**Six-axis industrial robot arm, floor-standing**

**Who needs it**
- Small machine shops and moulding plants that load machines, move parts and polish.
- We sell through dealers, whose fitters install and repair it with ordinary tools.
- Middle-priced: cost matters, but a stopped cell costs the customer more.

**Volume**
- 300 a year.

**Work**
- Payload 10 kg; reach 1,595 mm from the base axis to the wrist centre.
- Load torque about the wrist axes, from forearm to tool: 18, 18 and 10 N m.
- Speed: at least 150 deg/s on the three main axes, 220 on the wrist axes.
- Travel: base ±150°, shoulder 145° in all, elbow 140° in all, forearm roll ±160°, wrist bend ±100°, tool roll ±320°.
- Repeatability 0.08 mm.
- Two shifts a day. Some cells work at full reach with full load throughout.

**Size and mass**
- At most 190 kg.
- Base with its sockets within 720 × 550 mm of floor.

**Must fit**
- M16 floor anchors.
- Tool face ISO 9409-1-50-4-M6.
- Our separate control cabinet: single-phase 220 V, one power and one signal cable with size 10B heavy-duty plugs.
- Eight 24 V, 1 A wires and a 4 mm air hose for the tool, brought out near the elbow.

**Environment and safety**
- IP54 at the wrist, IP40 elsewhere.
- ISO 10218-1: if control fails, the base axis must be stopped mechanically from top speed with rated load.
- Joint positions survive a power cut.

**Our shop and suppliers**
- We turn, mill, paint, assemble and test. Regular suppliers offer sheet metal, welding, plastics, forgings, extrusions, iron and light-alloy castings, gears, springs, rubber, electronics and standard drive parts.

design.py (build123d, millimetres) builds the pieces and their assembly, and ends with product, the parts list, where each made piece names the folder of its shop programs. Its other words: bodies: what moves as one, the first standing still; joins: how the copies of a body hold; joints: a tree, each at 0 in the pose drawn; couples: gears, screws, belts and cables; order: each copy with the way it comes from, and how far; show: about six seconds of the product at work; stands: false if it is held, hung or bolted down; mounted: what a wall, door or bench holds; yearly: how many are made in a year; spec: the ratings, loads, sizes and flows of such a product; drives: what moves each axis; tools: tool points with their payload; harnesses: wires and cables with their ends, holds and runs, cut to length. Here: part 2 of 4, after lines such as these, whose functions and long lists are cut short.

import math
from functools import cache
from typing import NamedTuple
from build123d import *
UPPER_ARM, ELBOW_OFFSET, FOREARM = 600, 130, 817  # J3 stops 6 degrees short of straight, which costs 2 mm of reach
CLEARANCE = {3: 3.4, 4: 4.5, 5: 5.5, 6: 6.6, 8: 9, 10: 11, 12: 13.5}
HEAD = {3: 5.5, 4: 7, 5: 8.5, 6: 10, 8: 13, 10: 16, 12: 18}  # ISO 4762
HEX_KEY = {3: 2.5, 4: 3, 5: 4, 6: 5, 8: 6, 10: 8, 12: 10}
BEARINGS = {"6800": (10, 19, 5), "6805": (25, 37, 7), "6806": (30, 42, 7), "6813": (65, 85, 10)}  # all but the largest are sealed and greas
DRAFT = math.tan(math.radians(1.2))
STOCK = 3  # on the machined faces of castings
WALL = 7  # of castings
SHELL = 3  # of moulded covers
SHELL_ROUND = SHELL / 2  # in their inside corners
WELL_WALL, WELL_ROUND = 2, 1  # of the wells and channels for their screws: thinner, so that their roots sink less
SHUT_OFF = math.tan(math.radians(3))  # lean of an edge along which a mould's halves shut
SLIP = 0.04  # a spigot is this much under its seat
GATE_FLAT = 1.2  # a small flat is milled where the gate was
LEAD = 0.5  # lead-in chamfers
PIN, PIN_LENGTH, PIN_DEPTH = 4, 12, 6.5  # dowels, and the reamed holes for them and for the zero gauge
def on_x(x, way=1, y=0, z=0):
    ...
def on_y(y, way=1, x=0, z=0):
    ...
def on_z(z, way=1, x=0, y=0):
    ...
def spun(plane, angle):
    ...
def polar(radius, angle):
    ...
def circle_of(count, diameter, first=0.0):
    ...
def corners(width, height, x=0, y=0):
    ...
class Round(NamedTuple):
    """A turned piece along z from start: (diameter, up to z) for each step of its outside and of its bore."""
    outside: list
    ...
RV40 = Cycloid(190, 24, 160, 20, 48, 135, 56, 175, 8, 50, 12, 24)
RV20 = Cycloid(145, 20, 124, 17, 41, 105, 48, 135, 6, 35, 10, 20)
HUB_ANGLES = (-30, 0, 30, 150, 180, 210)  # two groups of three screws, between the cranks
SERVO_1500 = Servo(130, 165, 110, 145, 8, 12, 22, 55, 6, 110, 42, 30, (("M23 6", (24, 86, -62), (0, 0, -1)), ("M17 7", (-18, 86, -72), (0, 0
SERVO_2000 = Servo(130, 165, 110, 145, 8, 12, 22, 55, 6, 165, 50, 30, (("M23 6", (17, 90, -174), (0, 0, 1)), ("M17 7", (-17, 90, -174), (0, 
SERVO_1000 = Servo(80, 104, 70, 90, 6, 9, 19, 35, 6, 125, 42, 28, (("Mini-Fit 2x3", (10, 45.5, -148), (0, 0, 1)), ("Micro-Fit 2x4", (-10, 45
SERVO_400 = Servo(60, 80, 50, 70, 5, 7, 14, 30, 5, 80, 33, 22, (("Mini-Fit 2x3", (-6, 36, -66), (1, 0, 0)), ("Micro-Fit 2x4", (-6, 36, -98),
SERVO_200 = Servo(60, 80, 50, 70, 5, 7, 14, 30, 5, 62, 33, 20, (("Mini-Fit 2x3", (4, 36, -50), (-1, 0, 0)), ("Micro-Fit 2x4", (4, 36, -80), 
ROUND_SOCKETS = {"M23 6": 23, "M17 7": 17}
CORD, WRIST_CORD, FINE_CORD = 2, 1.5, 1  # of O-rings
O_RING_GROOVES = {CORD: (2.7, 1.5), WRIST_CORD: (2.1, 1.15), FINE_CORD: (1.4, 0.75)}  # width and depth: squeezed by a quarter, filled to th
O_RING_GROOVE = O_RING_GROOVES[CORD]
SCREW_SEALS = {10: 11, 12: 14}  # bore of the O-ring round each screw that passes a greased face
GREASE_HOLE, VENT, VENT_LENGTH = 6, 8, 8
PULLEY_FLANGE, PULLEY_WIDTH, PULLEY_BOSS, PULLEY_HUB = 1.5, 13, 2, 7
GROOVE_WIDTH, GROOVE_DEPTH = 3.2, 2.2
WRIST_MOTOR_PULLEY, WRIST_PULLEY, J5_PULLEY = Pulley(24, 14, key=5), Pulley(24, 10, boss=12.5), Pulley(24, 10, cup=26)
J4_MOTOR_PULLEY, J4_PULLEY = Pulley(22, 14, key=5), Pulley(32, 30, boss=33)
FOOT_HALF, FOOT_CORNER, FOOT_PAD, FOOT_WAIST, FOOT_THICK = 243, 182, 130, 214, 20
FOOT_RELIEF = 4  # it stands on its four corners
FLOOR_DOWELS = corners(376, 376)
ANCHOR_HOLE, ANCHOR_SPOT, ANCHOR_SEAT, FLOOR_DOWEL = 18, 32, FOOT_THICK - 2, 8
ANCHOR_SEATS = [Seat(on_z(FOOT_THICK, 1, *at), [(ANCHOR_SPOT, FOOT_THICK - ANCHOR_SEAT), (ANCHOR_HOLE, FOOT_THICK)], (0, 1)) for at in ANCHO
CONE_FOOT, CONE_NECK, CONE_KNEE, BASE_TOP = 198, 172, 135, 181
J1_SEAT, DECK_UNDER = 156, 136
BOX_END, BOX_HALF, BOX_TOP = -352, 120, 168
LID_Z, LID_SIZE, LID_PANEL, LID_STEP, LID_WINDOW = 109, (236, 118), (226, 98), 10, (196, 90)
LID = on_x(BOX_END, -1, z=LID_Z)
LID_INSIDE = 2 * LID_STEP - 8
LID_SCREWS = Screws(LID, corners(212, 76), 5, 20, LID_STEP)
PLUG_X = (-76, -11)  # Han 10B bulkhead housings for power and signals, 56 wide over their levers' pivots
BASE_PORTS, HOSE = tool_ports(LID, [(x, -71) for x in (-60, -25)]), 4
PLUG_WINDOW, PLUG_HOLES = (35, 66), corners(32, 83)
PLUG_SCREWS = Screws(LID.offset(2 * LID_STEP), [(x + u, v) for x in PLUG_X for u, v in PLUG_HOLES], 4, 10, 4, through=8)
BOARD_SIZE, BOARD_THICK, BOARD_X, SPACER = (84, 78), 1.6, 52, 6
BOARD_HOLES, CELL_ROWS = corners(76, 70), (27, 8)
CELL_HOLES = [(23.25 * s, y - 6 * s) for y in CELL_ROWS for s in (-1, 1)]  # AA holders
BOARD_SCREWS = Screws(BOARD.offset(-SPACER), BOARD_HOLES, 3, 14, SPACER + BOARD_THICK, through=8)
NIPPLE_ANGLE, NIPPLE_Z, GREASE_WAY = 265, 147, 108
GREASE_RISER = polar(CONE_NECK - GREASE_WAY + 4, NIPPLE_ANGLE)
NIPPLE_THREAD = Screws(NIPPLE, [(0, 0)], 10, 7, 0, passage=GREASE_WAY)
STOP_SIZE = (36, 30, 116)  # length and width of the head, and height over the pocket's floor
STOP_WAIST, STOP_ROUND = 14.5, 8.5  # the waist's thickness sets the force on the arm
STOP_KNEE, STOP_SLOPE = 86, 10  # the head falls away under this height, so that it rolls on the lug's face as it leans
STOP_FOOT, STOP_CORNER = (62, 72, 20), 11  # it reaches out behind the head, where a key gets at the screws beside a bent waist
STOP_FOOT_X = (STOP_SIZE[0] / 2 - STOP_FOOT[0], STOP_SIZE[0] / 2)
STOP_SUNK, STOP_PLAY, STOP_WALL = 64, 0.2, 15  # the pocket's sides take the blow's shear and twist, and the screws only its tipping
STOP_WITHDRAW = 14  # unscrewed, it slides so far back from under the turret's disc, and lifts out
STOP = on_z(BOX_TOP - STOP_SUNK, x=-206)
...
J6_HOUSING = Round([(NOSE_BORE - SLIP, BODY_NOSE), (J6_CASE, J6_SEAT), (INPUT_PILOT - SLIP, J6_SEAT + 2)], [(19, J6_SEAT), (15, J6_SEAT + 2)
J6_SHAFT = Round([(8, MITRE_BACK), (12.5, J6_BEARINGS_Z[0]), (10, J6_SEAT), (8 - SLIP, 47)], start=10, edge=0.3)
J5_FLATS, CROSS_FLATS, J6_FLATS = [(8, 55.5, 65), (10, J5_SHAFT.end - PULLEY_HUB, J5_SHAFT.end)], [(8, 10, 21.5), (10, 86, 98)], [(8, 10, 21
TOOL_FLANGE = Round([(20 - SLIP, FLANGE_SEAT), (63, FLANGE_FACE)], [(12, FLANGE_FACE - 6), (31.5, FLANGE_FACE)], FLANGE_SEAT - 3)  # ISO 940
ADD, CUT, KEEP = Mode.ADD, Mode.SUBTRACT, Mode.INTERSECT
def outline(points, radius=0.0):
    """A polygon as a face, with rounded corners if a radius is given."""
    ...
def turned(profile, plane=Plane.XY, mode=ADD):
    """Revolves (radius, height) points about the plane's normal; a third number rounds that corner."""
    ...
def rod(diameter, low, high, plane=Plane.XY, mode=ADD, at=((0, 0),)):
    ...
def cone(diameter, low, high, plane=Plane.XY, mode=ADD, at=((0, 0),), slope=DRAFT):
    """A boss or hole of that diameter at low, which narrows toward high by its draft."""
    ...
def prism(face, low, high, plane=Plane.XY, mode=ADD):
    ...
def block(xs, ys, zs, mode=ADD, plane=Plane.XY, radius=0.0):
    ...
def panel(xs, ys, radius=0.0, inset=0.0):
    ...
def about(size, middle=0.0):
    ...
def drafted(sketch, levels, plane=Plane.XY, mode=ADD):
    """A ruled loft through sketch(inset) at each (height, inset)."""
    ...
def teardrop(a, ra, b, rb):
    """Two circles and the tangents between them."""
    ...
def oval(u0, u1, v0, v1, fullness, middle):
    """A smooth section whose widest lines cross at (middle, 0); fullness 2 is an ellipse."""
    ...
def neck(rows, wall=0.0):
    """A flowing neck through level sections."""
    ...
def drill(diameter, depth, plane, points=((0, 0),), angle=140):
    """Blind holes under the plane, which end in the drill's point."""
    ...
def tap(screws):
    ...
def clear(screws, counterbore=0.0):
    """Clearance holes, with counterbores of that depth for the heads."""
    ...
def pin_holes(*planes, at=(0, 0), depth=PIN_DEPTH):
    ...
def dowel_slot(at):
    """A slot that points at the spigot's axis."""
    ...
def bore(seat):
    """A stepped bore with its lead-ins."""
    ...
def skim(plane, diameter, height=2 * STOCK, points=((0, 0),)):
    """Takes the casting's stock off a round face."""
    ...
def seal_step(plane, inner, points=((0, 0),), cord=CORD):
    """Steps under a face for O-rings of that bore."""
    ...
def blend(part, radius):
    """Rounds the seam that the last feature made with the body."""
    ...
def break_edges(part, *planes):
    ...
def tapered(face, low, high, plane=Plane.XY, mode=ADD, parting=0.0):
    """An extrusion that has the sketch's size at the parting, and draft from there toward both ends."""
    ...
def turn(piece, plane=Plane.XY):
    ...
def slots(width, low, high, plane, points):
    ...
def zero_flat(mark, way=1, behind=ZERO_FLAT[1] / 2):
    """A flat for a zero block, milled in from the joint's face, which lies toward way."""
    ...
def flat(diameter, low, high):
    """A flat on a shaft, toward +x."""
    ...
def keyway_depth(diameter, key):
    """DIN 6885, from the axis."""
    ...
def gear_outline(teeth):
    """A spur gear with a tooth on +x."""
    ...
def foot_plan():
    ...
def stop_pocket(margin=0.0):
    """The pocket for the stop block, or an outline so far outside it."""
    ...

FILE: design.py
@cache
def base_skin():
    with BuildPart() as box:
        tapered(panel((BOX_END - STOCK - 3, -100), about(2 * BOX_HALF + 4)), 0, BOX_TOP)
        fillet(box.edges().filter_by(Axis.X).group_by(Axis.Z)[-1], 8)
    with BuildPart() as skin:
        turned([(0, 0), (CONE_FOOT + 6, 0), (CONE_NECK, CONE_KNEE, 20), (CONE_NECK - 1, BASE_TOP), (0, BASE_TOP)])
        add(box.part)
        fillet([edge for edge in skin.edges(Select.NEW) if edge.center().Z > FOOT_THICK], 6)
        split(bisect_by=on_z(FOOT_THICK))
        turned([(0, FOOT_THICK), (CONE_FOOT + 12, FOOT_THICK), (CONE_FOOT + 2, FOOT_THICK + 1, 12), (CONE_FOOT - 6, FOOT_THICK + 16), (0, FOOT_THICK + 16)])
        tapered(foot_plan(), -STOCK, FOOT_THICK, parting=FOOT_THICK)
        with BuildPart(mode=CUT) as pocket:
            tapered(stop_pocket(1 - STOCK), STOCK, STOP_SUNK, STOP, parting=STOP_SUNK)
            fillet(pocket.edges().group_by(Axis.Z)[0], 3)
        cone(2 * (CONE_NECK - 9), 0, BASE_TOP - BASE_SEAT.face.origin.Z, on_z(BASE_TOP, -1), CUT, slope=0.05)
    return skin.part


def above_rim(lift, margin, top):
    """Seen from the side, what lies over the rim of the turret's tub."""
    (x0, z0), (x1, z1) = TUB_RIM
    rear, front = TUB_X[0] - margin, TUB_X[1] + margin
    return outline([(rear, z0 + lift), (x0, z0 + lift), (x1, z1 + lift), (front, z1 + lift), (front, top), (rear, top)])


def tub_side():
    """The turret's rear tub seen from the side: its tail sweeps up from the disc."""
    (x0, z0), (x1, z1), (rear, front) = *TUB_RIM, TUB_X
    with BuildSketch() as side:
        with BuildLine():
            Polyline((-185, 232), (front, 232), (front, z1 + 5), (x1, z1 + 5), (x0, z0 + 5), (rear, z0 + 5), (rear, 268))
            ThreePointArc((rear, 268), (-205, 257), (-185, 232))
        make_face()
    return side.face()


def drum(radius, end, plane):
    """A joint's drum, drafted both ways from the middle plane; it starts long, so that its blends run out."""
    turned([(0, 2 * SEAM), (radius + 2 * SEAM * DRAFT, 2 * SEAM), (radius, 0, 200), (radius - end * DRAFT, end), (0, end)], plane)


def duct_section(inset):
    return teardrop((40, 0), DUCT_HALF + 6 - inset, (DUCT_REACH, 0), DUCT_HALF - inset)


def cap_side(gap=CAP_GAP):
    """What lies beyond the drum's end, and so far off the seat of the cap's duct. The duct's edges lean, and follow two low lands on the drum"""
    with BuildPart() as side:
        block(about(500), about(500), (DUCT_START + gap - DRUM_END, 150))
        cone(2 * (CAP_RADIUS + gap), 0, DRUM_END, spun(on_z(0, -1), 180), CUT, slope=-SHUT_OFF)
    return side.part


@cache
def turret_skin():
    with BuildPart() as duct:
        tapered(duct_section(-3.5), 0, DRUM_END - 10, CAP.offset(-DRUM_END))
        add(CAP.location * cap_side(0), mode=CUT)
    with BuildPart() as tub:
        tapered(tub_side(), -TUB_Y[1], -TUB_Y[0], NEAR)
        fillet([edge for edge in tub.edges() if abs((edge % 0.5).Z) > 0.99 and abs(edge.center().Y) > 1], 14)
        prism(above_rim(0, 20, HOOD_TOP), -200, 200, NEAR, CUT)
    with BuildPart() as skin:
        drum(DRUM_RADIUS, DRUM_END, CAP.offset(-DRUM_END))
        add(neck(TURRET_NECK))
        blend(skin, 15)
        cone(2 * DRUM_RADIUS + 12, STOCK, 60, SHOULDER, CUT, slope=-0.1)
        add(duct.part)
        add(tub.part)
        tapered(panel((TUB_X[1] - 8, TUB_X[1] + 24), (320, TUB_RIM[1][1] - 3)), -TUB_Y[1] + 12, 8, NEAR)  # web between tub and drum
        turned([(0, SKIRT_Z), (SKIRT_RADIUS, SKIRT_Z), (SKIRT_RADIUS, DISC_Z[0] - 2), (DISC_RADIUS, DISC_Z[0]), (DISC_RADIUS, DISC_Z[1]),
                (GEAR_CHAMBER / 2 + 20, CHAMBER_TOP - 1), (GEAR_CHAMBER / 2 + 3, CHAMBER_TOP + WALL), (0, CHAMBER_TOP + WALL + 6)])
        tapered(teardrop((0, -22), 52, (0, 0), OUTLET_FACE / 2 + 0.5), -45, STOCK, LOWER_OUTLET, parting=-45)
        tapered(panel((170, LUG_FACE), (SKIRT_Z + 1, DISC_Z[1] - 4), 3), -17, 17, NEAR)  # stop lug
        tapered(panel((171, ZERO_RIB_FACE), (SKIRT_Z + 2, DISC_Z[0] + 4), 2), 0, 7 - ZERO_RIB_Y, NEAR)  # zero rib
        tapered(panel((-137, -123), (236, 258), 2), 76, 4 - TUB_Y[0], NEAR, parting=76)  # casting datum
        tapered(panel((44, 96), (230, 259), 4), 60, 128, NEAR, parting=60)  # side lug
    return skin.part


def arm_plan(inset):
    """The upper arm's bowed outline: an arc round each hub, and a spline along each edge."""
    arcs = [[Vector(0, z) + Vector(polar(radius - inset, a)) for a in (first, (first + last) / 2, last)]
            for z, radius, (first, last) in zip((0, UPPER_ARM), HUB_RADII, HUB_ARCS)]
    edges = [Edge.make_three_point_arc(*arc) for arc in arcs]
    for k, points in enumerate((ARM_FRONT_EDGE, ARM_REAR_EDGE)):
        row = [arcs[k][2], *map(Vector, points), arcs[1 - k][0]]
        moved = [p + (c - a).normalized().rotate(Axis.Z, 90) * inset for a, p, c in zip(row, row[1:], row[2:])]
        edges.append(Edge.make_spline([row[0], *moved, row[-1]], tangents=[edges[k] % 1, edges[1 - k] % 0]))
    return Face(Wire([edges[k] for k in (0, 2, 1, 3)]))


@cache
def arm_skin():
    with BuildPart() as skin:
        drafted(arm_plan, [(-ARM_BACK, DRAFT * (ARM_BACK - ARM_PARTING)), (-ARM_PARTING, 0), (-ARM_FACE, ARM_BEVEL)], NEAR)
        for z, radius in zip((0, UPPER_ARM), HUB_RADII):
            cone(2 * radius - 4.8, ARM_BACK, ARM_SEAM + STOCK, on_y(0, 1, z=z))
        spine = Edge.make_three_point_arc(*[(x, ARM_FACE, z) for x, z in RIB_ENDS])
        crown = (RIB_WIDTH ** 2 / 4 + RIB_HEIGHT ** 2) / (2 * RIB_HEIGHT)
        rib = Solid.make_loft([Wire.make_circle(crown, Plane(spine @ t + (0, crown + 0.5 - RIB_HEIGHT * math.sin(math.pi * t) ** 1.5, 0), x_dir=(0, 1, 0), z_dir=(0, 0, 1)))
                               for t in (k / 8 * 0.999 for k in range(9))])
        add(rib)
        cone(PAD_SIZE + 4, -ARM_FACE, PAD_HEIGHT - ARM_FACE, NEAR, at=ARM_PADS, slope=0.7)
        for seat in ARM_SEATS:
            arm_socket(seat)
    return skin.part


@cache
def elbow_body(wall=0.0):
    """The bullet that housing and rear cover are cut from; it is round at the nose and fuller behind."""
    rows = [(x + wall * max(0, (-140 - x) / 46), *sizes) for x, *sizes in ELBOW_ROWS]
    return Solid.make_loft([on_x(x).location * oval(y0 + wall, y1 - wall, z0 + wall, z1 - wall, min(2.3, 2 + (NOSE + STOCK - x) / 300), 0) for x, y0, y1, z0, z1 in rows])


def behind_split(behind, above):
    """Seen from the side, what lies so far behind the elbow's rear face, or so far above its slanted seam."""
    (x0, z0), (x1, z1) = ELBOW_SPLIT
    knee, top = z0 + above - behind * (z1 - z0) / (x1 - x0), z1 + (z1 - z0) / 4 + above
    return outline([(x0 - behind, -105), (x0 - behind, knee), (x1 + (x1 - x0) / 4, top), (-230, top), (-230, -105)])


@cache
def elbow_skin():
    (x, _, top), (width, length) = EQUIPMENT_PAD.face.origin, EQUIPMENT_PAD_SIZE
    with BuildPart() as pad:
        tapered(panel(about(width, x), (60, top + STOCK)), *about(length), NEAR)
        fillet([edge for edge in pad.edges() if abs((edge % 0.5).Z) > 0.99 and abs(edge.center().Y) > 1], 8)
    with BuildPart() as skin:
        drum(ELBOW_DRUM, CAN_START + STOCK, spun(CAN.offset(-CAN_START), 90))
        add(neck(ELBOW_NECK))
        blend(skin, 20)
        add(elbow_body())
        blend(skin, 14)
        drafted(lambda inset: teardrop((-3, 6), 64 - inset / 2, (132 - inset / 3, 2), 32 - inset / 2), [(42, 0), (-ELBOW_CHEEK - 6, 36)], NEAR)
        cone(16, 50, 70, NEAR, at=[ELBOW_BOSS], slope=0.1)
        cone(CONDUIT_FLANGE + 8, -30, STOCK, UPPER_OUTLET, slope=0.06)
        cone(2 * HUB_RELIEF - 6, STOCK, 60, ELBOW, CUT, slope=-0.04)
        add(pad.part)
        cone(28, -16, 0, ELBOW_PORTS.face, at=ELBOW_PORTS.points, slope=0.1)
        prism(behind_split(STOCK, 0), -150, 150, NEAR, CUT)
    return skin.part


@cache
def fork_skin():
    with BuildPart() as bevels:
        tapered(panel((GAP_START + 12, 900), about(2 * (FORK_GAP + CHEEK_BEVEL + 3))), -60, 60)
        for side in (NEAR, FAR):
            drafted(lambda inset: teardrop((CHEEK_START, 0), FORK_RADIUS - inset, (FOREARM, 0), FORK_RADIUS - inset),
                    [(FORK_GAP - 2, CHEEK_BEVEL + 3), (FORK_GAP + CHEEK_BEVEL + 5, -4)], side, CUT)
    with BuildPart() as skin:
        prism(teardrop((CHEEK_START, 0), FORK_RADIUS, (FOREARM, 0), FORK_RADIUS), -FORK_HALF - 5, FORK_HALF + 5, NEAR)
        add(Solid.make_loft([on_x(x).location * oval(-y, y, -z, z, fullness, 0) for x, y, z, fullness in FORK_ROWS]))
        blend(skin, 20)
        tapered(panel((FORK_ROOT - STOCK, 900), about(2 * (FORK_HALF + STOCK))), -60, 60, mode=KEEP)
        for end in (-60, 60):
            tapered(panel((GAP_START, 900), about(2 * (FORK_GAP + 60 * DRAFT)), 8), min(end, 0), max(end, 0), mode=CUT, parting=end)
        add(bevels.part, mode=CUT)
    return skin.part


def hood_shape(wall):
    """The hood's outside, or with a wall its inside; a channel leads down to each screw."""
    low = TUB_RIM[0][1] - 10
    with BuildPart() as shape:
        tapered(panel((TUB_X[0] + 1, TUB_X[1] - 2), TUB_Y, inset=wall), low, HOOD_TOP - wall, parting=low)
        fillet(shape.edges().group_by(Axis.Z)[-1].sort_by(Axis.X)[0], HOOD_ROUND - wall)
        rims = [edge for edge in shape.edges() if edge.center().Z > low + 1 and (abs((edge % 0.5).Y) < 0.5 or edge.center().X > 0)]
        fillet(rims, 14 - wall)
        for screws in HOOD_SCREWS:
            for x, y in screws.points:
                floor, radius = low - 1 - screws.face.origin.Z if wall else SHELL, 5.5 + min(wall, WELL_WALL) + DRAFT * (200 - SHELL)
                with BuildPart(mode=CUT) as channel:
                    tapered(teardrop((x, y), radius, (x, y + math.copysign(30, y)), radius), floor, 200, screws.face, parting=200)
                    if not wall:
                        fillet(channel.edges().group_by(Axis.Z)[0], WELL_ROUND)
                if wall:
                    fillet([edge for edge in shape.edges(Select.NEW) if edge.center().Z > low + 1], WELL_ROUND)
    return shape.part


def wells(shape, screws, wall, depth):
    """Wells with rounded floors for a cover's screw heads, or with a wall the room that they take inside, rounded at its root."""
    floor, radius = 0 if wall else SHELL, HEAD[screws.d] / 2 + WELL_ROUND + min(wall, WELL_WALL)
    corner = (radius, floor) if wall else (radius, floor, WELL_ROUND)
    for place in screws.places():
        turned([(0, floor), corner, (radius + DRAFT * (depth - floor), depth), (0, depth)], Plane(place), CUT)
        if wall:
            blend(shape, WELL_ROUND)


def cap_shape(wall):
    """The shoulder cap's outside, or with a wall its inside; the duct over the motor's plugs runs back along the drum."""
    height, radius = CAP_END - DRUM_END - wall, CAP_RADIUS - wall
    with BuildPart() as duct:
        tapered(duct_section(wall), DUCT_START - DRUM_END - 5, 16 - wall, parting=DUCT_START - DRUM_END - 5)
        fillet(duct.edges().group_by(Axis.Z)[-1], 14 - wall)
    with BuildPart() as shape:
        turned([(0, -1), (radius, -1), (radius - 4, height, 20 - wall), (0, height)], spun(Plane.XY, 135))
        add(duct.part)
        fillet([edge for edge in shape.edges(Select.NEW) if edge.center().Z > -0.99], SHELL_ROUND + wall)
        wells(shape, CAP_SCREWS.seen_from(CAP), wall, 80)
    return shape.part


def cover_plan(inset):
    """Round at the wrist; toward the crown, its tail is drawn out to an ellipse."""
    radius, tail = COVER_RADIUS - inset, COVER_TAIL * (inset > 2 * SHELL)
    front = Edge.make_three_point_arc((FOREARM, -radius), (FOREARM + radius, 0), (FOREARM, radius))
    rear = [Edge.make_bezier(*[(CHEEK_START + tail, s * radius), (CHEEK_START - radius, s * radius), (CHEEK_START - radius, 0)][::s], weights=[1, math.sqrt(0.5), 1]) for s in (1, -1)]
    return Face(Wire([front, Edge.make_line(front @ 1, rear[0] @ 0), *rear, Edge.make_line(rear[1] @ 1, front @ 0)]))


def cover_shape(wall):
    """The oval wrist cover's outside, or with a wall its inside."""
    with BuildPart() as shape:
        drafted(cover_plan, [(-1, wall), (7 - wall / 2, wall + 0.4), (COVER_HEIGHT - wall, COVER_RADIUS - COVER_CROWN + wall / 3)])
        for x, y in COVER_POINTS:
            out = (Vector(x, y) - (min(max(x, CHEEK_START), FOREARM), 0)).normalized()
            tapered(teardrop((x, y), 4.2 + wall, Vector(x, y) + out * 12, 4.2 + wall), -2 if wall else SHELL, 25, mode=CUT, parting=25)
    return shape.part


def elbow_cover_shape(wall):
    with BuildPart() as shape:
        add(elbow_body(wall))
        wells(shape, ELBOW_COVER_SCREWS, wall, 50)
    return shape.part


# ================================================================ rooms: what the cores leave hollow, with their prints
@cache
def base_room():
    with BuildPart() as box:
        block((BOX_END + 18, -100), about(2 * (BOX_HALF - WALL)), (FOOT_THICK + WALL, BOX_TOP - WALL))
        fillet(box.edges(), 6)
        with BuildPart(mode=CUT) as boss:  # round the stop's pocket; it runs on into the cone's wall
            block((STOP_FOOT_X[0] - STOP_WITHDRAW - STOP_WALL, 70), about(STOP_FOOT[1] + 2 * STOP_WALL), (-STOP_SCREWS.through, STOP_SUNK), ADD, STOP, STOP_CORNER + STOP_WALL)
            fillet(boss.edges().group_by(Axis.Z)[0], 6)
        blend(box, 6)
        rod(2 * CONE_NECK, CONE_KNEE - 8, BASE_TOP, mode=CUT)
    with BuildPart() as room:
        turned([(0, -30), (CONE_FOOT - 12, -30), (CONE_FOOT - WALL, FOOT_THICK + 2), (CONE_NECK - WALL - 2, J1_SEAT - 8, 8), (91, J1_SEAT - 8, 4),
                (88, DECK_UNDER - STOCK), (23, DECK_UNDER - STOCK), (21, BASE_TOP + 15), (0, BASE_TOP + 15)])
        block((80, CONE_FOOT), about(22), (NIPPLE_Z - 11, BASE_TOP), CUT, spun(Plane.XY, NIPPLE_ANGLE))
        block(about(24), about(40), (-20, STOCK), CUT, HANGER_SCREWS.face, 6)
        add(box.part)
        block(about(LID_WINDOW[0]), about(LID_WINDOW[1]), (-30, 20), ADD, LID, 8)
    return room.part


@cache
def turret_room():
    drum = CAP.offset(-DRUM_END)
    with BuildPart() as throat:
        add(neck(TURRET_NECK, 10))
        block((-50, 300), (-200, 112), (J1_BEARING_Z + 9, 360), KEEP)
        rod(2 * DRUM_RADIUS - 6, -100, 300, drum, CUT)
        rod(118, 200, TURRET_DECK + STOCK, mode=CUT)
    with BuildPart() as bay:
        turned([(0, SEAM - 30), (76, SEAM - 30), (77, SEAM - STOCK), (77, J2_MOTOR_Y - J2_MOTOR_WALL, 4), (52, J2_MOTOR_Y - J2_MOTOR_WALL), (52, J2_MOTOR_Y + 2), (DRUM_BORE + 4, J2_MOTOR_Y + 2, 4),
                (DRUM_BORE + 1, DRUM_END), (DRUM_BORE, DRUM_END + 40), (0, DRUM_END + 40)], drum)
        for angle in (90, 180, 270):
            block((70, 120), about(COVER_LUG), (-26, STOCK), CUT, spun(CAP, angle), 4)
        prism(duct_section(WALL), J2_MOTOR_Y + 14, DRUM_END + 20, drum)
    with BuildPart() as room:
        prism(outline([(TUB_X[0] + 9, 279), (-203, 266), (-184, TUB_FLOOR), (TUB_X[1] - 9, TUB_FLOOR), (TUB_X[1] - 9, 390), (TUB_X[0] + 9, 390)]), -TUB_Y[1], -TUB_Y[0], NEAR)
        block((TUB_X[0] + 10, TUB_X[1] - 10), (TUB_Y[0] + WALL, TUB_Y[1] - WALL), (200, 400), KEEP, radius=8)
        block(about(138, J1_MOTOR_X), (-90, 69), (200, TURRET_DECK + STOCK), CUT, radius=10)
        rod(118, 200, TURRET_DECK + STOCK, mode=CUT)
        for screws in HOOD_SCREWS:
            for x, y in screws.points:
                block(about(COVER_LUG, x), about(26, y + math.copysign(7, y)), (-24, 2), CUT, screws.face, 4)
        turned([(0, -60), (29, -60), (29, -14), (CONDUIT_BORE / 2, -14, 4), (CONDUIT_BORE / 2, 10), (0, 10)], LOWER_OUTLET)
        turned([(0, SKIRT_Z - 10), (SKIRT_RADIUS - 8, SKIRT_Z - 10), (SKIRT_RADIUS - 9, 231, 6), (117, 233, 6), (115, J1_CASE_SEAT - STOCK), (88, J1_CASE_SEAT - STOCK),
                (GEAR_CHAMBER / 2 - STOCK, CHAMBER_TOP - STOCK), (25, CHAMBER_TOP - STOCK), (25, 300), (0, 300)])
        rod(PINION_POCKET[0] + 2 * WALL, TURRET_DECK - PINION_POCKET[1] - WALL, DISC_Z[1], mode=CUT, at=[(J1_MOTOR_X, 0)])  # closes the pinion's pocket toward the skirt
        rod(GEAR_CHAMBER - 2 * STOCK, J1_CASE_SEAT, DISC_Z[1] + 1)
        rod(PINION_POCKET[0] - 2 * STOCK, 222, 300, at=[(J1_MOTOR_X, 0)])
        add(bay.part)
        add(throat.part)
    return room.part


def kidney(unit, margin):
    """The outline round a group of three hub screws."""
    with BuildSketch() as shape:
        SlotArc(Edge.make_three_point_arc(*(polar(unit.hub_radius, a) for a in HUB_ANGLES[:3])), HEAD[unit.hub_screw] + 2 * margin)
    return shape.face()


@cache
def arm_room():
    with BuildPart() as room:
        drafted(arm_plan, [(-ARM_BACK + 8, 10), (-ARM_PARTING - 4, 9), (-ARM_FACE - 10, 18)], NEAR)
        for (hub, radius, end, end_radius, floor), outer, screws, (_, unit) in zip(POCKETS, HUB_RADII, HUB_SCREWS, ARM_JOINTS):
            rod(2 * outer - 8, 0, 250, NEAR, CUT, [hub])
            prism(teardrop(hub, radius, end, end_radius), -floor, 10 - ARM_FACE, NEAR)
            mouth = Plane(NEAR.from_local_coords(hub), x_dir=(end[0] - hub[0], 0, end[1] - hub[1]), z_dir=NEAR.z_dir)
            block((0.7 * (outer - 4), outer), about(1.44 * (outer - 4)), (-floor, -ARM_FACE - 10), ADD, mouth)  # the hub's wall ends blunt beside the conduit
            for angle in (0, 180):
                prism(kidney(unit, 6), 0, HUB_GRIP + STOCK, spun(screws.face, angle), CUT)
    return room.part


def arm_socket(seat):
    """A reducer's stepped socket as cast, with stock and draft."""
    profile, top = [(0, 2 * STOCK)], -2 * STOCK
    for diameter, depth in seat.steps:
        profile += [(diameter / 2 - 2, -top), (diameter / 2 - 2 - 0.03 * (depth - STOCK - top), STOCK - depth)]
        top = depth - STOCK
    turned(profile + [(0, -top)], seat.face, CUT)


@cache
def elbow_room():
    drum = spun(CAN.offset(-CAN_START), 90)
    with BuildPart() as room:
        add(elbow_body(WALL))
        block((-150, 124), (-150, 150), (-150, 150), KEEP)
        prism(outline([(-40, -85), (68, -102), (104, -60), (104, -30), (-40, -30)], 8), -42, 20, NEAR)
        rod(2 * ELBOW_DRUM - 4, -100, 2, drum, CUT)
        rod(2 * HUB_RELIEF + 12, -100, SEAM + WALL, drum, CUT)
        block((ELBOW_REAR - 8, ELBOW_REAR + J4_PLATE_SCREWS.through), (-100, 120), (-100, -36), CUT)
        rod(CONDUIT_FLANGE, -16, 0, UPPER_OUTLET, CUT)
        turned([(0, SEAM - 28), (58, SEAM - 28), (59, SEAM - STOCK), (59, -J3_MOTOR_WALL, 2), (32, -J3_MOTOR_WALL), (32, 1.5), (70, 1.5, 5), (68, CAN_START - 16, 5),
                (CAN_MOUTH / 2, CAN_START - 16), (CAN_MOUTH / 2, CAN_START + STOCK), (CAN_MOUTH / 2 - 1, CAN_START + 30), (0, CAN_START + 30)], drum)
        block((-42, 42), (12, 62), (-85, -40), radius=8)
        seat, head = J4_UNIT.origin.X + STOCK, J4_UNIT.origin.X - J4_WALL - 2
        turned([(0, ELBOW_REAR - 12), (J4_CASE / 2 + 1, ELBOW_REAR - 12), (J4_CASE / 2 + 1, head), (27, head), (27, seat), (J4_CASE / 2 - STOCK, seat),
                (J4_CASE / 2 - STOCK, NOSE + STOCK), (J4_CASE / 2 - STOCK - 1, NOSE + 30), (0, NOSE + 30)], TOOL)
    return room.part


@cache
def fork_room():
    with BuildPart() as room:
        prism(teardrop((CHEEK_START, 0), FORK_RADIUS - WALL, (FOREARM, 0), FORK_RADIUS - WALL), -56, 56, NEAR)
        prism(teardrop((CHEEK_START, 0), BELT_POCKET, (FOREARM, 0), BELT_POCKET), -FORK_HALF - 10, FORK_HALF + 10, NEAR)
        block((GAP_START - 9, 900), about(2 * (FORK_GAP + 9)), (-60, 60), CUT)
        rod(2 * BELT_POCKET + 4, -PLATE_Y - 2, PLATE_Y + 2, NEAR, CUT, [(FOREARM, 0)])
        rod(J5_PILOT - 2 * STOCK, -FORK_HALF, FORK_HALF, NEAR, at=[(FOREARM, 0)])
        for screws in PLATE_SCREWS:
            for x, y in screws.points:
                block(about(14, x), about(30, math.copysign(46, y)), (-screws.through, 2), CUT, screws.face, 3)
        rod(76, FORK_ROOT + FORK_SCREWS.grip + 2, CHEEK_START, TOOL)
        rod(HATCH_CORE, *HATCH_SPAN, TOOL)
        rod(36, FORK_ROOT - 10, CHEEK_START, TOOL)
    return room.part


@cache
def wrist_skin():
    with BuildPart() as skin:
        rod(2 * BODY_RADIUS, -BODY_HALF - 5, BODY_HALF + 5, spun(FAR, 180))
        rod(J6_CASE, 0, BODY_RADIUS + 7, TOOL)
        blend(skin, 3)
        tapered(panel((-50, BODY_NOSE + STOCK), (-BODY_NEAR - STOCK, BODY_HALF + STOCK)), -45, 45, mode=KEEP)
    return skin.part

# ================================================================ castings
def make_base():
    with BuildPart() as base:
        add(base_skin())
        add(base_room(), mode=CUT)
        block(about(600), about(600), (-10, 0), CUT)
        block(about(300), about(300), (0, 20), CUT, LID)
        for seat in ANCHOR_SEATS:
            bore(seat)
        rod(FLOOR_DOWEL, 0, FOOT_THICK, mode=CUT, at=FLOOR_DOWELS)
        skim(TUBE_SCREWS.face, 182)
        skim(HANGER_SCREWS.face, 48)
        prism(stop_pocket(STOP_LEDGE), 0, STOP_COVER, STOP_REBATE, CUT)
        prism(stop_pocket(), 0, STOP_SUNK, STOP, CUT)
        break_edges(base, on_z(0, -1), LID)
        for angle in (0, 90):
            block(about(600), about(2 * FOOT_PAD), (0, FOOT_RELIEF), CUT, spun(Plane.XY, angle))
        break_edges(base, on_z(FOOT_RELIEF, -1))
        bore(BASE_SEAT)
        clear(J1_CARRIER_SCREWS)
        for screws in (LID_SCREWS, STOP_SCREWS, TUBE_SCREWS, EARTH_SCREW, HANGER_SCREWS, LOWER_TWIST_SCREWS, NIPPLE_THREAD, BASE_PORTS):
            tap(screws)
        seal_step(TUBE_SCREWS.face, TUBE_OUT)
        seal_step(J1_UNIT, SCREW_SEALS[J1_CARRIER_SCREWS.d], J1_CARRIER_HOLES)
        drill(GREASE_HOLE, J1_SEAT - NIPPLE_Z, J1_UNIT, [GREASE_RISER])
        zero_flat(BASE_ZERO)
        pin_holes(*GAUGE_HOLES["Base"])
    return base.part


def make_turret():
    with BuildPart() as turret:
        add(turret_skin())
        add(turret_room(), mode=CUT)
        skim(SHOULDER, 2 * DRUM_RADIUS + 16, 10)
        skim(J2_MOTOR_SCREWS.face, SERVO_2000.corner + 3, STOCK)
        skim(J1_CASE_SCREWS.face, 236)
        skim(LOWER_OUTLET, OUTLET_FACE, OUTLET_RUN_OUT)
        break_edges(turret, SHOULDER, LOWER_OUTLET)
        block((TUB_X[0] - STOCK, TUB_X[0] + GATE_FLAT / 3), TUB_Y, (SKIRT_Z, HOOD_TOP), CUT)
        block(about(140, J1_MOTOR_X), about(140), (TURRET_DECK, TURRET_DECK + 5), CUT, radius=10)
        skim(on_z(TURRET_DECK), RISER_PAD, 5)
        for seat in (J2_SEAT, J1_CASE_BORE, J1_MOTOR_BORE):
            bore(seat)
        seal_step(J1_MOTOR_SCREWS.face, SERVO_1500.pilot)
        seal_step(J2_MOTOR_SCREWS.face, SERVO_2000.pilot)
        for screws in (J2_CASE_SCREWS, J2_MOTOR_SCREWS, CAP_SCREWS, J1_CASE_SCREWS, J1_MOTOR_SCREWS, RISER_SCREWS, LUG_HOLES, OUTLET_SCREWS[0], *HOOD_SCREWS, *TURRET_VENTS):
            tap(screws)
        zero_flat(TURRET_ZERO, behind=TURRET_FLAT)
        pin_holes(*GAUGE_HOLES["Turret"])
    return turret.part


def make_upper_arm():
    with BuildPart() as arm:
        add(arm_skin())
        add(arm_room(), mode=CUT)
        for seat, screws, plug, mark, (_, unit) in zip(ARM_SEATS, HUB_SCREWS, GREASE_PLUGS, ARM_ZEROS, ARM_JOINTS):
            skim(seat.face, 220)
            bore(seat)
            for angle in (0, 180):
                prism(kidney(unit, 7), HUB_GRIP, HUB_GRIP + 2 * STOCK, spun(screws.face, angle), CUT)
            clear(screws)
            seal_step(-screws.face, SCREW_SEALS[screws.d], screws.points)
            skim(plug.face, 16, points=plug.points)
            tap(plug)
            zero_flat(mark, -1)
        break_edges(arm, on_y(ARM_SEAM))
        for screws in CLAMP_SCREWS:
            clear(screws, 8)
        tap(PAD_HOLES)
        block(about(80), (ARM_FACE, 0), (-HUB_RADII[0] - STOCK, GATE_FLAT - HUB_RADII[0]), CUT)
    return arm.part


def make_elbow_housing():
    with BuildPart() as elbow:
        add(elbow_skin())
        add(elbow_room(), mode=CUT)
        block(about(240), about(160), (0, 2 * STOCK), CUT, J4_PLATE)
        skim(ELBOW, 2 * HUB_RELIEF, 35)
        skim(CAN, CAN_SIZE + 4)
        skim(J3_MOTOR_SCREWS.face, SERVO_1000.corner + 3, STOCK)
        skim(J4_SEAT.face, 120)
        skim(J4_CASE_SCREWS.face.offset(J4_WALL), J4_CASE, STOCK)
        skim(UPPER_OUTLET, 100)
        skim(EQUIPMENT_PAD.face, 60)
        break_edges(elbow, ELBOW, UPPER_OUTLET, J4_PLATE, J4_SEAT.face)
        for seat in (J3_SEAT, J4_SEAT, OUTLET_SEAT):
            bore(seat)
        seal_step(J3_MOTOR_SCREWS.face, SERVO_1000.pilot)
        for screws in (J3_CASE_SCREWS, J3_MOTOR_SCREWS, CAN_SCREWS, ELBOW_PORTS, J4_PLATE_SCREWS, EQUIPMENT_PAD, OUTLET_SCREWS[1], J3_VENT):
            tap(screws)
        clear(J4_CASE_SCREWS)
        zero_flat(ELBOW_ZERO)
        pin_holes(*GAUGE_HOLES["Elbow housing"])
    return elbow.part


def flute_plane(k):
    """Through the tube's axis, with its normal toward a flute."""
    return Plane((0, 0, 0), x_dir=(0, 0, 1), z_dir=(*polar(1, 360 * k / FLUTES), 0))


def head_pocket():
    return panel((TUBE_START + FOREARM_SCREWS.grip, FLUTE_START), about(FLUTE_SIZE - 2), 2.5)


def flute_lines(k):
    """The centre lines of a pair of flutes, each from its deep end to its run-out."""
    out = (FOREARM_SIZE + FLUTE_SIZE) / 2
    return [[Vector(*polar(radius, 360 * k / FLUTES + angle), z) for radius, z in ((out - FLUTE_DEPTH, deep), (out + 0.1, shallow))] for angle, deep, shallow in FLUTE_RUNS]


def make_forearm_tube():
    rear, front = FOREARM_SCREWS.seen_from(TOOL), FORK_SCREWS.seen_from(TOOL)
    rim, shoulder = FLANGE_RADIUS, TUBE_START + FOREARM_FLANGE
    outside = [(rim, shoulder, FLANGE_ROUND) if r >= rim - LEAD and z >= shoulder - LEAD else (r, z) for r, z in FOREARM_TUBE.contour(FOREARM_TUBE.outside, 1)]
    with BuildPart() as tube:
        turned([*dict.fromkeys(outside), *FOREARM_TUBE.contour(FOREARM_TUBE.inside, -1)[::-1]], spun(Plane.XY, 90 / FLUTES))
        break_edges(tube, on_z(FOREARM_TUBE.outside[2][1], -1))
        for k in range(FLUTES):
            for deep, shallow in flute_lines(k):
                radius, length = FLUTE_SIZE / 2, (shallow - deep).length
                turned([(0, -radius), (radius, -radius, radius - 0.01), (radius, length), (0, length)],
                       Plane(deep, x_dir=(shallow - deep).cross(Vector(deep.X, deep.Y)).cross(shallow - deep), z_dir=shallow - deep), CUT)
            prism(head_pocket(), HEAD_POCKET_FLOOR, 70, flute_plane(k), CUT)
        clear(rear)
        tap(front)
        prism(dowel_slot(RING_DOWEL), 0, PIN_DEPTH, rear.face, CUT)
        pin_holes(front.face, at=FORK_DOWEL)
        pin_holes(*GAUGE_HOLES["Forearm tube"])
    return tube.part


def make_wrist_fork():
    with BuildPart() as fork:
        add(fork_skin())
        add(fork_room(), mode=CUT)
        skim(ROOT_SEAT.face, 110)
        bore(ROOT_SEAT)
        seal_step(ROOT_SEAT.face, FORK_SPIGOT, cord=WRIST_CORD)
        skim(FORK_SCREWS.face.offset(FORK_SCREWS.grip), FORK_SCREW_FACE, STOCK)
        clear(FORK_SCREWS)
        rod(FORK_HATCH, *HATCH_SPAN, TOOL, CUT)
        pin_holes(ROOT_SEAT.face, at=FORK_DOWEL)
        pin_holes(*GAUGE_HOLES["Wrist fork"])
        for cover, seat, plate in zip(COVER_SCREWS, CHEEK_SEATS, PLATE_SCREWS):
            block((FORK_ROOT, 900), about(130), (0, 10), CUT, cover.face)
            skim(seat.face, J5_CASE + 3)
            block(*PLATE_ROOM, (0, FORK_HALF - PLATE_Y), CUT, plate.face, 5)
            bore(seat)
        break_edges(fork, ROOT_SEAT.face, *(cover.face for cover in COVER_SCREWS))
        for screws in (*COVER_SCREWS, *PLATE_SCREWS, J5_CASE_SCREWS, SUPPORT_SCREWS):
            tap(screws)
    return fork.part


def make_wrist_body():
    with BuildPart() as body:
        add(wrist_skin())
        for seat in BODY_SEATS:
            skim(seat.face, 130)
            bore(seat)
        clear(J5_OUTPUT_SCREWS)
        for seat in BODY_SEATS[::2]:
            seal_step(seat.face, seat.steps[0][0], cord=WRIST_CORD)
        for screws in (TRUNNION_SCREWS, J6_CASE_SCREWS, *BODY_VENTS):
            tap(screws)
        pin_holes(*GAUGE_HOLES["Wrist body"])
    return body.part


# ================================================================ moulded covers: the outside less the inside, on one side of the parting
def hood_side():
    with BuildPart() as side:
        prism(above_rim(0, 60, HOOD_TOP + 60), -200, 200, NEAR)
    return side.part


def elbow_cover_side():
    with BuildPart() as side:
        prism(behind_split(0.5, 1.5), -160, 160, NEAR)
    return side.part


def wrist_cover_side():
    with BuildPart() as side:
        block((400, 1000), about(300), (0, 100))
    return side.part


def moulded(shape, side, screw_groups, hole=0.0):
    with BuildPart() as cover:
        add(shape(0))
        add(side(), mode=KEEP)
        add(shape(SHELL), mode=CUT)
        for screws in screw_groups:
            rod(hole or CLEARANCE[screws.d], 0, screws.grip, screws.face, CUT, screws.points)
    return cover.part


def make_motor_hood():
    return moulded(hood_shape, hood_side, HOOD_SCREWS)


def make_shoulder_cap():
    return moulded(cap_shape, cap_side, [CAP_SCREWS.seen_from(CAP)])


def make_elbow_cover():
    return moulded(elbow_cover_shape, elbow_cover_side, [ELBOW_COVER_SCREWS])


def make_wrist_cover():
    return moulded(cover_shape, wrist_cover_side, [COVER_HOLES], SLEEVE_HOLE)


# ================================================================ turned pieces
def make_centre_gear():
    with BuildPart() as gear:
        turn(CENTRE_GEAR)
        prism(gear_outline(WHEEL_TEETH), 0, GEAR_WIDTH, mode=KEEP)
        clear(GEAR_SCREWS._replace(face=Plane.XY))
    return gear.part


def make_pinion():
    with BuildPart() as pinion:
        turn(PINION)
        prism(gear_outline(PINION_TEETH), 0, PINION.end, mode=KEEP)
        block((0, keyway_depth(SERVO_1500.shaft, SERVO_1500.key)), about(SERVO_1500.key), (0, PINION.end), CUT)
        rod(6, 0, 30, on_y(0, 1, z=PINION_SCREW_Z), CUT)
    return pinion.part


def make_cable_tube():
    with BuildPart() as tube:
        turn(CABLE_TUBE)
        clear(TUBE_SCREWS.seen_from(on_z(DECK_UNDER)))
    return tube.part


def make_conduit_flange():
    with BuildPart() as flange:
        turn(OUTLET)
        clear(OUTLET_SCREWS[0]._replace(face=Plane.XY), 4)
    return flange.part


def make_motor_can():
    with BuildPart() as can:
        turn(MOTOR_CAN)
        clear(CAN_SCREWS.seen_from(CAN))
        tap(CAN_LID_SCREWS.seen_from(CAN))
    return can.part


def can_lid_notches():
    return [teardrop(at, CAN_LID_NOTCH, Vector(at) * 1.2, 2 * CAN_LID_NOTCH) for at in CAN_LID_SCREWS.points]


def make_can_lid():
    with BuildPart() as lid:
        turn(CAN_LID)
        for notch in can_lid_notches():
            prism(notch, CAN_LID_SCREWS.grip, CAN_LID_THICK, mode=CUT)
        clear(CAN_LID_SCREWS._replace(face=Plane.XY))
    return lid.part


def make_drive_tube():
    with BuildPart() as tube:
        turn(DRIVE_TUBE)
        flat(J4_PULLEY.bore, DRIVE_TUBE.start, J4_PULLEY_X - 2)
        rod(5, 0, 30, on_x(0, z=DRIVE_SCREW_X), CUT)
    return tube.part


def make_cable_liner():
    with BuildPart() as liner:
        rod(LINER_OUT, LINER_END, TUBE_START - 3)
        rod(LINER_IN, LINER_END, TUBE_START, mode=CUT)
    return liner.part


def pulley(size):
    """An HTD pulley with one flange, and a set screw on +y."""
    with BuildPart() as wheel:
        turn(size.blank)
        section = teardrop((size.radius - GROOVE_DEPTH + GROOVE_WIDTH / 2, 0), GROOVE_WIDTH / 2, (size.radius + 2, 0), GROOVE_WIDTH / 2)
        groove = prism(section, PULLEY_FLANGE, PULLEY_WIDTH, mode=Mode.PRIVATE)
        with PolarLocations(0, size.teeth):
            add(groove, mode=CUT)
        if size.key:
            block((0, keyway_depth(size.bore, size.key)), about(size.key), (0, PULLEY_WIDTH), CUT)
        rod(4, 0, 30, on_y(0, 1, z=size.screw_seat[1]), CUT)
    return wheel.part


def make_j4_pulley():
    return pulley(J4_PULLEY)


def make_j4_motor_pulley():
    return pulley(J4_MOTOR_PULLEY)


def make_j5_pulley():
    return pulley(J5_PULLEY)


def make_wrist_pulley():
    return pulley(WRIST_PULLEY)


def make_wrist_motor_pulley():
    return pulley(WRIST_MOTOR_PULLEY)


def make_j5_input_cap():
    with BuildPart() as cap:
        turn(J5_CAP)
        rod(CLIP_GROOVE[0], J5_BEARINGS_Z[0] - CLIP_GROOVE[1], J5_BEARINGS_Z[0], mode=CUT)
        clear(J5_CASE_SCREWS._replace(face=on_z(WRIST_SEAT_Y)))
    return cap.part


def make_support_cap():
    with BuildPart() as cap:
        turn(SUPPORT_CAP)
        clear(SUPPORT_SCREWS._replace(face=on_z(WRIST_SEAT_Y)))
    return cap.part


def make_trunnion():
    with BuildPart() as trunnion:
        turn(TRUNNION)
        clear(TRUNNION_SCREWS.seen_from(FAR))
    return trunnion.part


def make_j6_bearing_housing():
    with BuildPart() as housing:
        turn(J6_HOUSING)
        rod(CLIP_GROOVE[0], J6_BEARINGS_Z[0] - CLIP_GROOVE[1], J6_BEARINGS_Z[0], mode=CUT)
        clear(J6_CASE_SCREWS.seen_from(TOOL))
    return housing.part


def shaft(size, flats):
    with BuildPart() as piece:
        turn(size)
        for diameter, low, high in flats:
            flat(diameter, low, high)
    return piece.part


def make_j5_shaft():
    return shaft(J5_SHAFT, J5_FLATS)


def make_cross_shaft():
    return shaft(CROSS_SHAFT, CROSS_FLATS)


def make_j6_shaft():
    return shaft(J6_SHAFT, J6_FLATS)


def make_tool_flange():
    with BuildPart() as flange:
        turn(TOOL_FLANGE)
        clear(FLANGE_SCREWS.seen_from(TOOL), 5)
        tap(TOOL_HOLES)
        rod(TOOL_DOWEL, FLANGE_SEAT, FLANGE_FACE, mode=CUT, at=[TOOL_DOWEL_AT])
        prism(dowel_slot(FLANGE_DOWEL), FLANGE_SEAT, FLANGE_FACE, mode=CUT)
        pin_holes(*GAUGE_HOLES["Tool flange"])
    return flange.part


# ================================================================ milled and laser-cut pieces
def make_box_lid():
    with BuildPart() as lid:
        block(about(LID_SIZE[0]), about(LID_SIZE[1]), (0, LID_STEP), radius=6)
        block(about(LID_PANEL[0]), about(LID_PANEL[1]), (LID_STEP, 2 * LID_STEP), radius=4)
        block(about(LID_WINDOW[0]), about(LID_WINDOW[1]), (0, LID_INSIDE), CUT, radius=6)
        for x in PLUG_X:
            block(about(PLUG_WINDOW[0], x), about(PLUG_WINDOW[1]), (0, 2 * LID_STEP), CUT, radius=5)
        clear(LID_SCREWS.seen_from(LID), LID_STEP)
        tap(PLUG_SCREWS.seen_from(LID))
        tap(BOARD_SCREWS.seen_from(LID))
    return lid.part


def cable_notch():
    end, width = CABLE_NOTCH
    return teardrop(PLATE_GROMMET, width / 2, end, width / 2)

def make_j4_motor_plate():
    motor = J4_MOTOR_SCREWS.seen_from(J4_PLATE)
    with BuildPart() as plate:
        prism(outline(J4_PLATE_OUTLINE, 6), 0, J4_PLATE_THICK)
        bore(J4_BEARING_SEAT)
        slots(SERVO_400.pilot + 0.2, 0, J4_PLATE_THICK, motor.face, [(0, 0)])
        slots(CLEARANCE[motor.d], 0, motor.grip, motor.face, motor.points)
        slots(HEAD[motor.d] + 0.5, motor.grip, J4_PLATE_THICK, motor.face, motor.points)
        rod(PLATE_GROMMET_SIZE, 0, J4_PLATE_THICK, mode=CUT, at=[PLATE_GROMMET])
        prism(cable_notch(), 0, J4_PLATE_THICK, mode=CUT)
        clear(J4_PLATE_SCREWS.seen_from(J4_PLATE))
        tap(PILLARS.seen_from(J4_PLATE))
    return plate.part


def saddle_outline(gap):
    with BuildSketch() as shape:
        add(panel(about(CLAMP_SIZE[0]), (0, gap + CLAMP_BRIDGE)))
        chamfer(shape.vertices().group_by(Axis.Y)[-1], 20)
        add(teardrop((0, -10), gap / 2, (0, gap / 2), gap / 2), mode=CUT)
    return shape.face()


def saddle(gap):
    with BuildPart() as bridge:
        prism(saddle_outline(gap), *about(CLAMP_SIZE[1]))
        tap(CLAMP_SCREWS[0]._replace(face=NEAR))
    return bridge.part


def make_conduit_saddle():
    return saddle(CONDUIT_GRIP)


def make_conduit_guide():
    return saddle(GUIDE_GAP)


def stop_foot():
    return panel(STOP_FOOT_X, about(STOP_FOOT[1]), STOP_CORNER)


def stop_flanks(beyond=15):
    """Seen along x, what is cut away on either side of the stop block's waist and head."""
    waist, head, out, top = STOP_WAIST / 2, STOP_SIZE[1] / 2, STOP_FOOT[1] / 2 + beyond, STOP_SIZE[2] + beyond
    flank = [(out, STOP_FOOT[2]), (waist, STOP_FOOT[2]), (waist, STOP_KNEE - STOP_SLOPE), (head, STOP_KNEE), (head, top), (out, top)]
    return [outline([(side * y, z) for y, z in flank], STOP_ROUND) for side in (-1, 1)]


def make_stop_block():
    with BuildPart() as stop:
        prism(stop_foot(), 0, STOP_SIZE[2])
        block((STOP_FOOT_X[0], -STOP_SIZE[0] / 2), about(STOP_FOOT[1]), (STOP_FOOT[2], STOP_SIZE[2]), CUT)
        for flank in stop_flanks():
            prism(flank, *STOP_FOOT_X, on_x(0), CUT)
        break_edges(stop, on_z(0, -1))
        clear(STOP_SCREWS.seen_from(STOP))
    return stop.part


def stop_cover_blank():
    """Its notch is open to the front, so that it slides in round the waist."""
    notch = panel((-STOP_SIZE[0] / 2, STOP_FOOT[0]), about(STOP_WAIST), 1, -STOP_COVER_GAP)
    return (stop_pocket(STOP_LEDGE - STOP_COVER_GAP) - notch).face()


def make_stop_cover():
    return plate(stop_cover_blank(), STOP_COVER)


def pierced(face, holes):
    """A flat blank: the face less (diameter, places) holes."""
    with BuildSketch() as blank:
        add(face)
        for diameter, points in holes:
            with Locations(*points):
                Circle(diameter / 2, mode=CUT)
    return blank.face()


def zero_block_blank():
    return pierced(panel(about(ZERO_BLOCK[0]), about(ZERO_BLOCK[1]), 1), [(4, ZERO_HOLES)])


def zero_plate_blank():
    return pierced(panel(about(ZERO_PLATE[0]), about(ZERO_PLATE[1]), 1), [(CLEARANCE[3], ZERO_HOLES), (3, [(0, s * ZERO_PLATE[1] / 2) for s in (-1, 1)])])


def kidney_blank(unit):
    return pierced(kidney(unit, 3.5), [(CLEARANCE[unit.hub_screw], [polar(unit.hub_radius, a) for a in HUB_ANGLES[:3]])])


def motor_plate_blank():
    with BuildSketch() as blank:
        RectangleRounded(*PLATE_SIZE, 5)
        Circle(SERVO_200.pilot / 2 + 0.15, mode=CUT)
        with Locations(*PLATE_SCREWS[0].points), Locations(((TENSION - SLACK) / 2, 0)):
            SlotCenterToCenter(SLACK + TENSION, CLEARANCE[4], mode=CUT)
    return blank.face()


def steady_outline():
    with BuildSketch() as rim:
        add(outline(PILLARS.points))
        offset(amount=7)
    return rim.face()


def gasket_blank():
    with BuildSketch() as rim:
        for radius, mode in ((COVER_RADIUS, ADD), (BELT_POCKET, CUT)):
            add(teardrop((CHEEK_START, 0), radius, (FOREARM, 0), radius), mode=mode)
    return pierced(rim.face(), [(SLEEVE_HOLE, COVER_POINTS)])


def plate(blank, thickness):
    with BuildPart() as piece:
        prism(blank, 0, thickness)
    return piece.part


def make_liner_steady():
    """Carries the liner's rear end, clear of the drive tube that spins round it, and the grommet that keeps the wires off that end."""
    with BuildPart() as steady:
        prism(steady_outline(), 0, STEADY_THICK)
        rod(STEADY_BOSS[0], 0, STEADY_BOSS[1])
        rod(STEADY_BORE, 0, STEADY_BOSS[1], mode=CUT)
        rod(CLEARANCE[PILLARS.d], 0, STEADY_THICK, mode=CUT, at=PILLARS.points)
    return steady.part


def make_cover_gasket():
    return plate(gasket_blank(), GASKET)


def make_zero_block():
    return plate(zero_block_blank(), ZERO_BLOCK[2])


def make_zero_plate():
    return plate(zero_plate_blank(), ZERO_PLATE[2])


def make_shoulder_washer_plate():
    return plate(kidney_blank(RV40), KIDNEY_THICK)


def make_elbow_washer_plate():
    return plate(kidney_blank(RV20), KIDNEY_THICK)


def make_battery_board():
    return plate(pierced(panel(about(BOARD_SIZE[0]), about(BOARD_SIZE[1])), [(3.2, BOARD_HOLES), (2.6, CELL_HOLES)]), BOARD_THICK)


def make_wrist_motor_plate():
    with BuildPart() as piece:
        prism(motor_plate_blank(), 0, PLATE_THICK)
        tap(WRIST_MOTOR_SCREWS[0].seen_from(WRIST_MOTORS[0]))
    return piece.part


def make_tie_bracket():
    back, front = BRACKET_FOOT
    with BuildPart() as bracket:
        prism(outline([(back, 0), (front, 0), (front, BRACKET_LEG), (front - BRACKET_THICK, BRACKET_LEG), (front - BRACKET_THICK, BRACKET_THICK), (back, BRACKET_THICK)]),
              *about(BRACKET_WIDTH), NEAR)
        fillet(bracket.edges().filter_by(Axis.Y).sort_by_distance((front - BRACKET_THICK, 0, BRACKET_THICK))[0], BRACKET_BEND)
        fillet(bracket.edges().filter_by(Axis.Y).sort_by_distance((front, 0, 0))[0], BRACKET_BEND + BRACKET_THICK)
        clear(HANGER_SCREWS._replace(face=Plane.XY))
        rod(TIE_HOLE, 0, front, TOOL, CUT, TIE_HOLES)
    return bracket.part


def twist_eye(x):
    """The grommet's hole, and the gap by which the wires are laid in."""
    with BuildSketch() as eye:
        with Locations((x, 0)):
            Circle(TWIST_GROMMET / 2)
        add(panel((x, x + TWIST_WIDTH), about(TWIST_NOTCH)))
    return eye.face()


def twist_bracket(reach, height):
    (back, front), t, tip = TWIST_FOOT, TWIST_THICK, reach + TWIST_WIDTH / 2
    with BuildPart() as bracket:
        prism(outline([(back, 0), (front, 0), (front, height - t), (tip, height - t), (tip, height), (front - t, height), (front - t, t), (back, t)]), *about(TWIST_WIDTH), NEAR)
        for x, z, radius in ((front - t, t, t), (front, 0, 2 * t), (front, height - t, t), (front - t, height, 2 * t)):
            fillet(bracket.edges().filter_by(Axis.Y).sort_by_distance((x, 0, z))[0], radius)
        clear(RISER_SCREWS._replace(face=Plane.XY))
        prism(twist_eye(reach), height - t, height, mode=CUT)
    return bracket.part


def make_lower_twist_bracket():
    return twist_bracket(*LOWER_TWIST)


def make_upper_twist_bracket():
    return twist_bracket(*UPPER_TWIST)


# ================================================================ bought parts
@cache
def make_screw(d, length):
    """ISO 4762."""
    with BuildPart() as screw:
        turned([(0, -length), (0.4 * d, -length), (d / 2, 0.1 * d - length), (d / 2, 0), (HEAD[d] / 2, 0), (HEAD[d] / 2, 0.9 * d), (HEAD[d] / 2 - 0.1 * d, d), (0, d)])
        prism(hexagon(HEX_KEY[d]), 0.45 * d, d, mode=CUT)
    return screw.part


def hexagon(across):
    return outline(circle_of(6, across / math.cos(math.pi / 6)))


def make_set_screw(d, length):
    """ISO 4026."""
    with BuildPart() as screw:
        turned([(0, -length), (0.38 * d, -length), (d / 2, 0.12 * d - length), (d / 2, 0), (0, 0)])
        prism(hexagon(d / 2), -0.4 * length, 0, mode=CUT)
    return screw.part


def ring(inner, outer, low, high):
    with BuildPart() as piece:
        rod(outer, low, high)
        rod(inner, low, high, mode=CUT)
    return piece.part


def make_inner_ring(number):
    inner, outer, width = BEARINGS[number]
    return ring(inner, inner + 0.32 * (outer - inner), 0, width)


def make_outer_ring(number):
    inner, outer, width = BEARINGS[number]
    return ring(inner + 0.32 * (outer - inner) + 0.1, outer, 0, width)


def make_o_ring(diameter, cord=CORD):
    """A cord in its face groove; the joint squeezes it by a quarter."""
    with BuildPart() as seal:
        with Locations((0, 0, cord / 2 - O_RING_GROOVES[cord][1])):
            Torus(diameter / 2, cord / 2)
    return seal.part


def make_spigot_seal(spigot):
    return make_o_ring(spigot + WRIST_CORD, WRIST_CORD)


def o_ring_groove(diameter, plane, cord=CORD):
    width, depth = O_RING_GROOVES[cord]
    turned(corners(width, depth, diameter / 2, -depth / 2), plane, CUT)


def make_case_seal(pilot):
    """A 2 mm cord in the groove round a pilot; the bore squeezes it by a quarter."""
    with BuildPart() as seal:
        Torus(pilot / 2 - O_RING_GROOVE[1] + 1, 1)
    return seal.part


def case_groove(pilot, z):
    width, depth = O_RING_GROOVE
    turned(corners(2 * depth, width, pilot / 2, z), mode=CUT)


def make_lip_seal(shaft_size, seat, width):
    """As sold: its lip is under the shaft's size, and its rim over the bore's."""
    inner, outer = shaft_size / 2 - RUBBER_PRESS, (seat + RUBBER_PRESS) / 2
    wall = (seat - shaft_size) / 10
    with BuildPart() as seal:
        turned([(outer, 0), (outer, width), (inner + 0.75 * wall, width), (inner, 1.25 * wall), (inner, wall), (inner + 1.25 * wall, wall / 2),
                (inner + 1.75 * wall, width - wall), (outer - wall, width - wall), (outer - wall, 0)])
    return seal.part


def make_dowel():
    """ISO 8734, m6; it is driven half way into a reamed hole."""
    with BuildPart() as pin:
        turn(Round([(PIN + 0.012, PIN_LENGTH / 2)], start=-PIN_LENGTH / 2, edge=0.4))
    return pin.part


def make_circlip():
    with BuildPart() as clip:
        add(ring(CLIP_GROOVE[0] - 2 * CLIP_WIDTH, CLIP_GROOVE[0], -1, 0))
        block((0, 12), about(4), (-1, 0), CUT)
    return clip.part


def servo_body(size, low, high):
    """The square frame, relieved at its corners for the screws."""
    block(about(size.square), about(size.square), (low, high))
    for x, y in circle_of(4, size.circle, 45):
        prism(teardrop((x, y), HEAD[size.screw] / 2 + 2, (2 * x, 2 * y), size.square / 3), low, high, mode=CUT)


def servo_sockets(size, low, high):
    """The sockets that stand on this length of the motor."""
    for name, at, out in size.sockets:
        mouth = Plane(at, x_dir=(0, 1, 0), z_dir=out)
        if not low < (Vector(at) - Vector(out) * 8).Z <= high:
            continue
        if name in ROUND_SOCKETS:
            rod(ROUND_SOCKETS[name], -12, 0, mouth)
            block((size.square / 2 - at[1], 13), about(26), (-36, -12), ADD, mouth, 3)
        else:
            block((size.square / 2 - at[1], 5.5), about(17), (-11, 0), ADD, mouth)


def make_servo_stator(size, tapped=False):
    with BuildPart() as stator:
        servo_body(size, -size.stator, -size.ear)
        block(about(size.square), about(size.square), (-size.ear, 0))
        rod(size.corner, -size.stator, 0, mode=KEEP)
        rod(size.pilot - SLIP, 0, size.ear / 2 - 0.5)
        rod(size.shaft + 0.1, -size.stator, size.ear, mode=CUT)
        rod(size.square / 2 + 1, 6 - size.stator, -size.ear - 6, mode=CUT)
        rod(size.screw if tapped else CLEARANCE[size.screw], -size.ear, 0, mode=CUT, at=circle_of(4, size.circle, 45))
        servo_sockets(size, -size.stator, 0)
    return stator.part


def make_servo_brake(size):
    with BuildPart() as brake:
        servo_body(size, -size.stator - size.brake, -size.stator)
        rod(size.shaft + 0.1, -size.stator - size.brake, 0, mode=CUT)
        rod(0.6 * size.square + 1, *about(6, -size.stator - size.brake / 2), mode=CUT)
        servo_sockets(size, -size.stator - size.brake, -size.stator)
    return brake.part


def make_servo_encoder(size):
    top = -size.stator - size.brake
    with BuildPart() as encoder:
        turned([(0, top - size.encoder), (0.36 * size.square, top - size.encoder, 4), (0.38 * size.square, top), (0, top)])
        rod(8.1, top - 13, top, mode=CUT)
    return encoder.part


def make_servo_rotor(size):
    """Shaft, magnet drum, brake disc and key; the key points to +x."""
    back = -size.stator - size.brake
    with BuildPart() as rotor:
        rod(size.shaft - 0.01, back + 1, size.reach)
        rod(8, back - 12, back + 1)
        rod(size.square / 2, 7 - size.stator, -size.ear - 7)
        rod(0.6 * size.square, *about(5, -size.stator - size.brake / 2))
        block((0, keyway_depth(size.shaft, size.key) - 0.3), about(size.key - 0.02), (0.3 * size.reach, size.reach - 1))
        rod(size.end_thread[0], size.reach - size.end_thread[1], size.reach, mode=CUT)
    return rotor.part
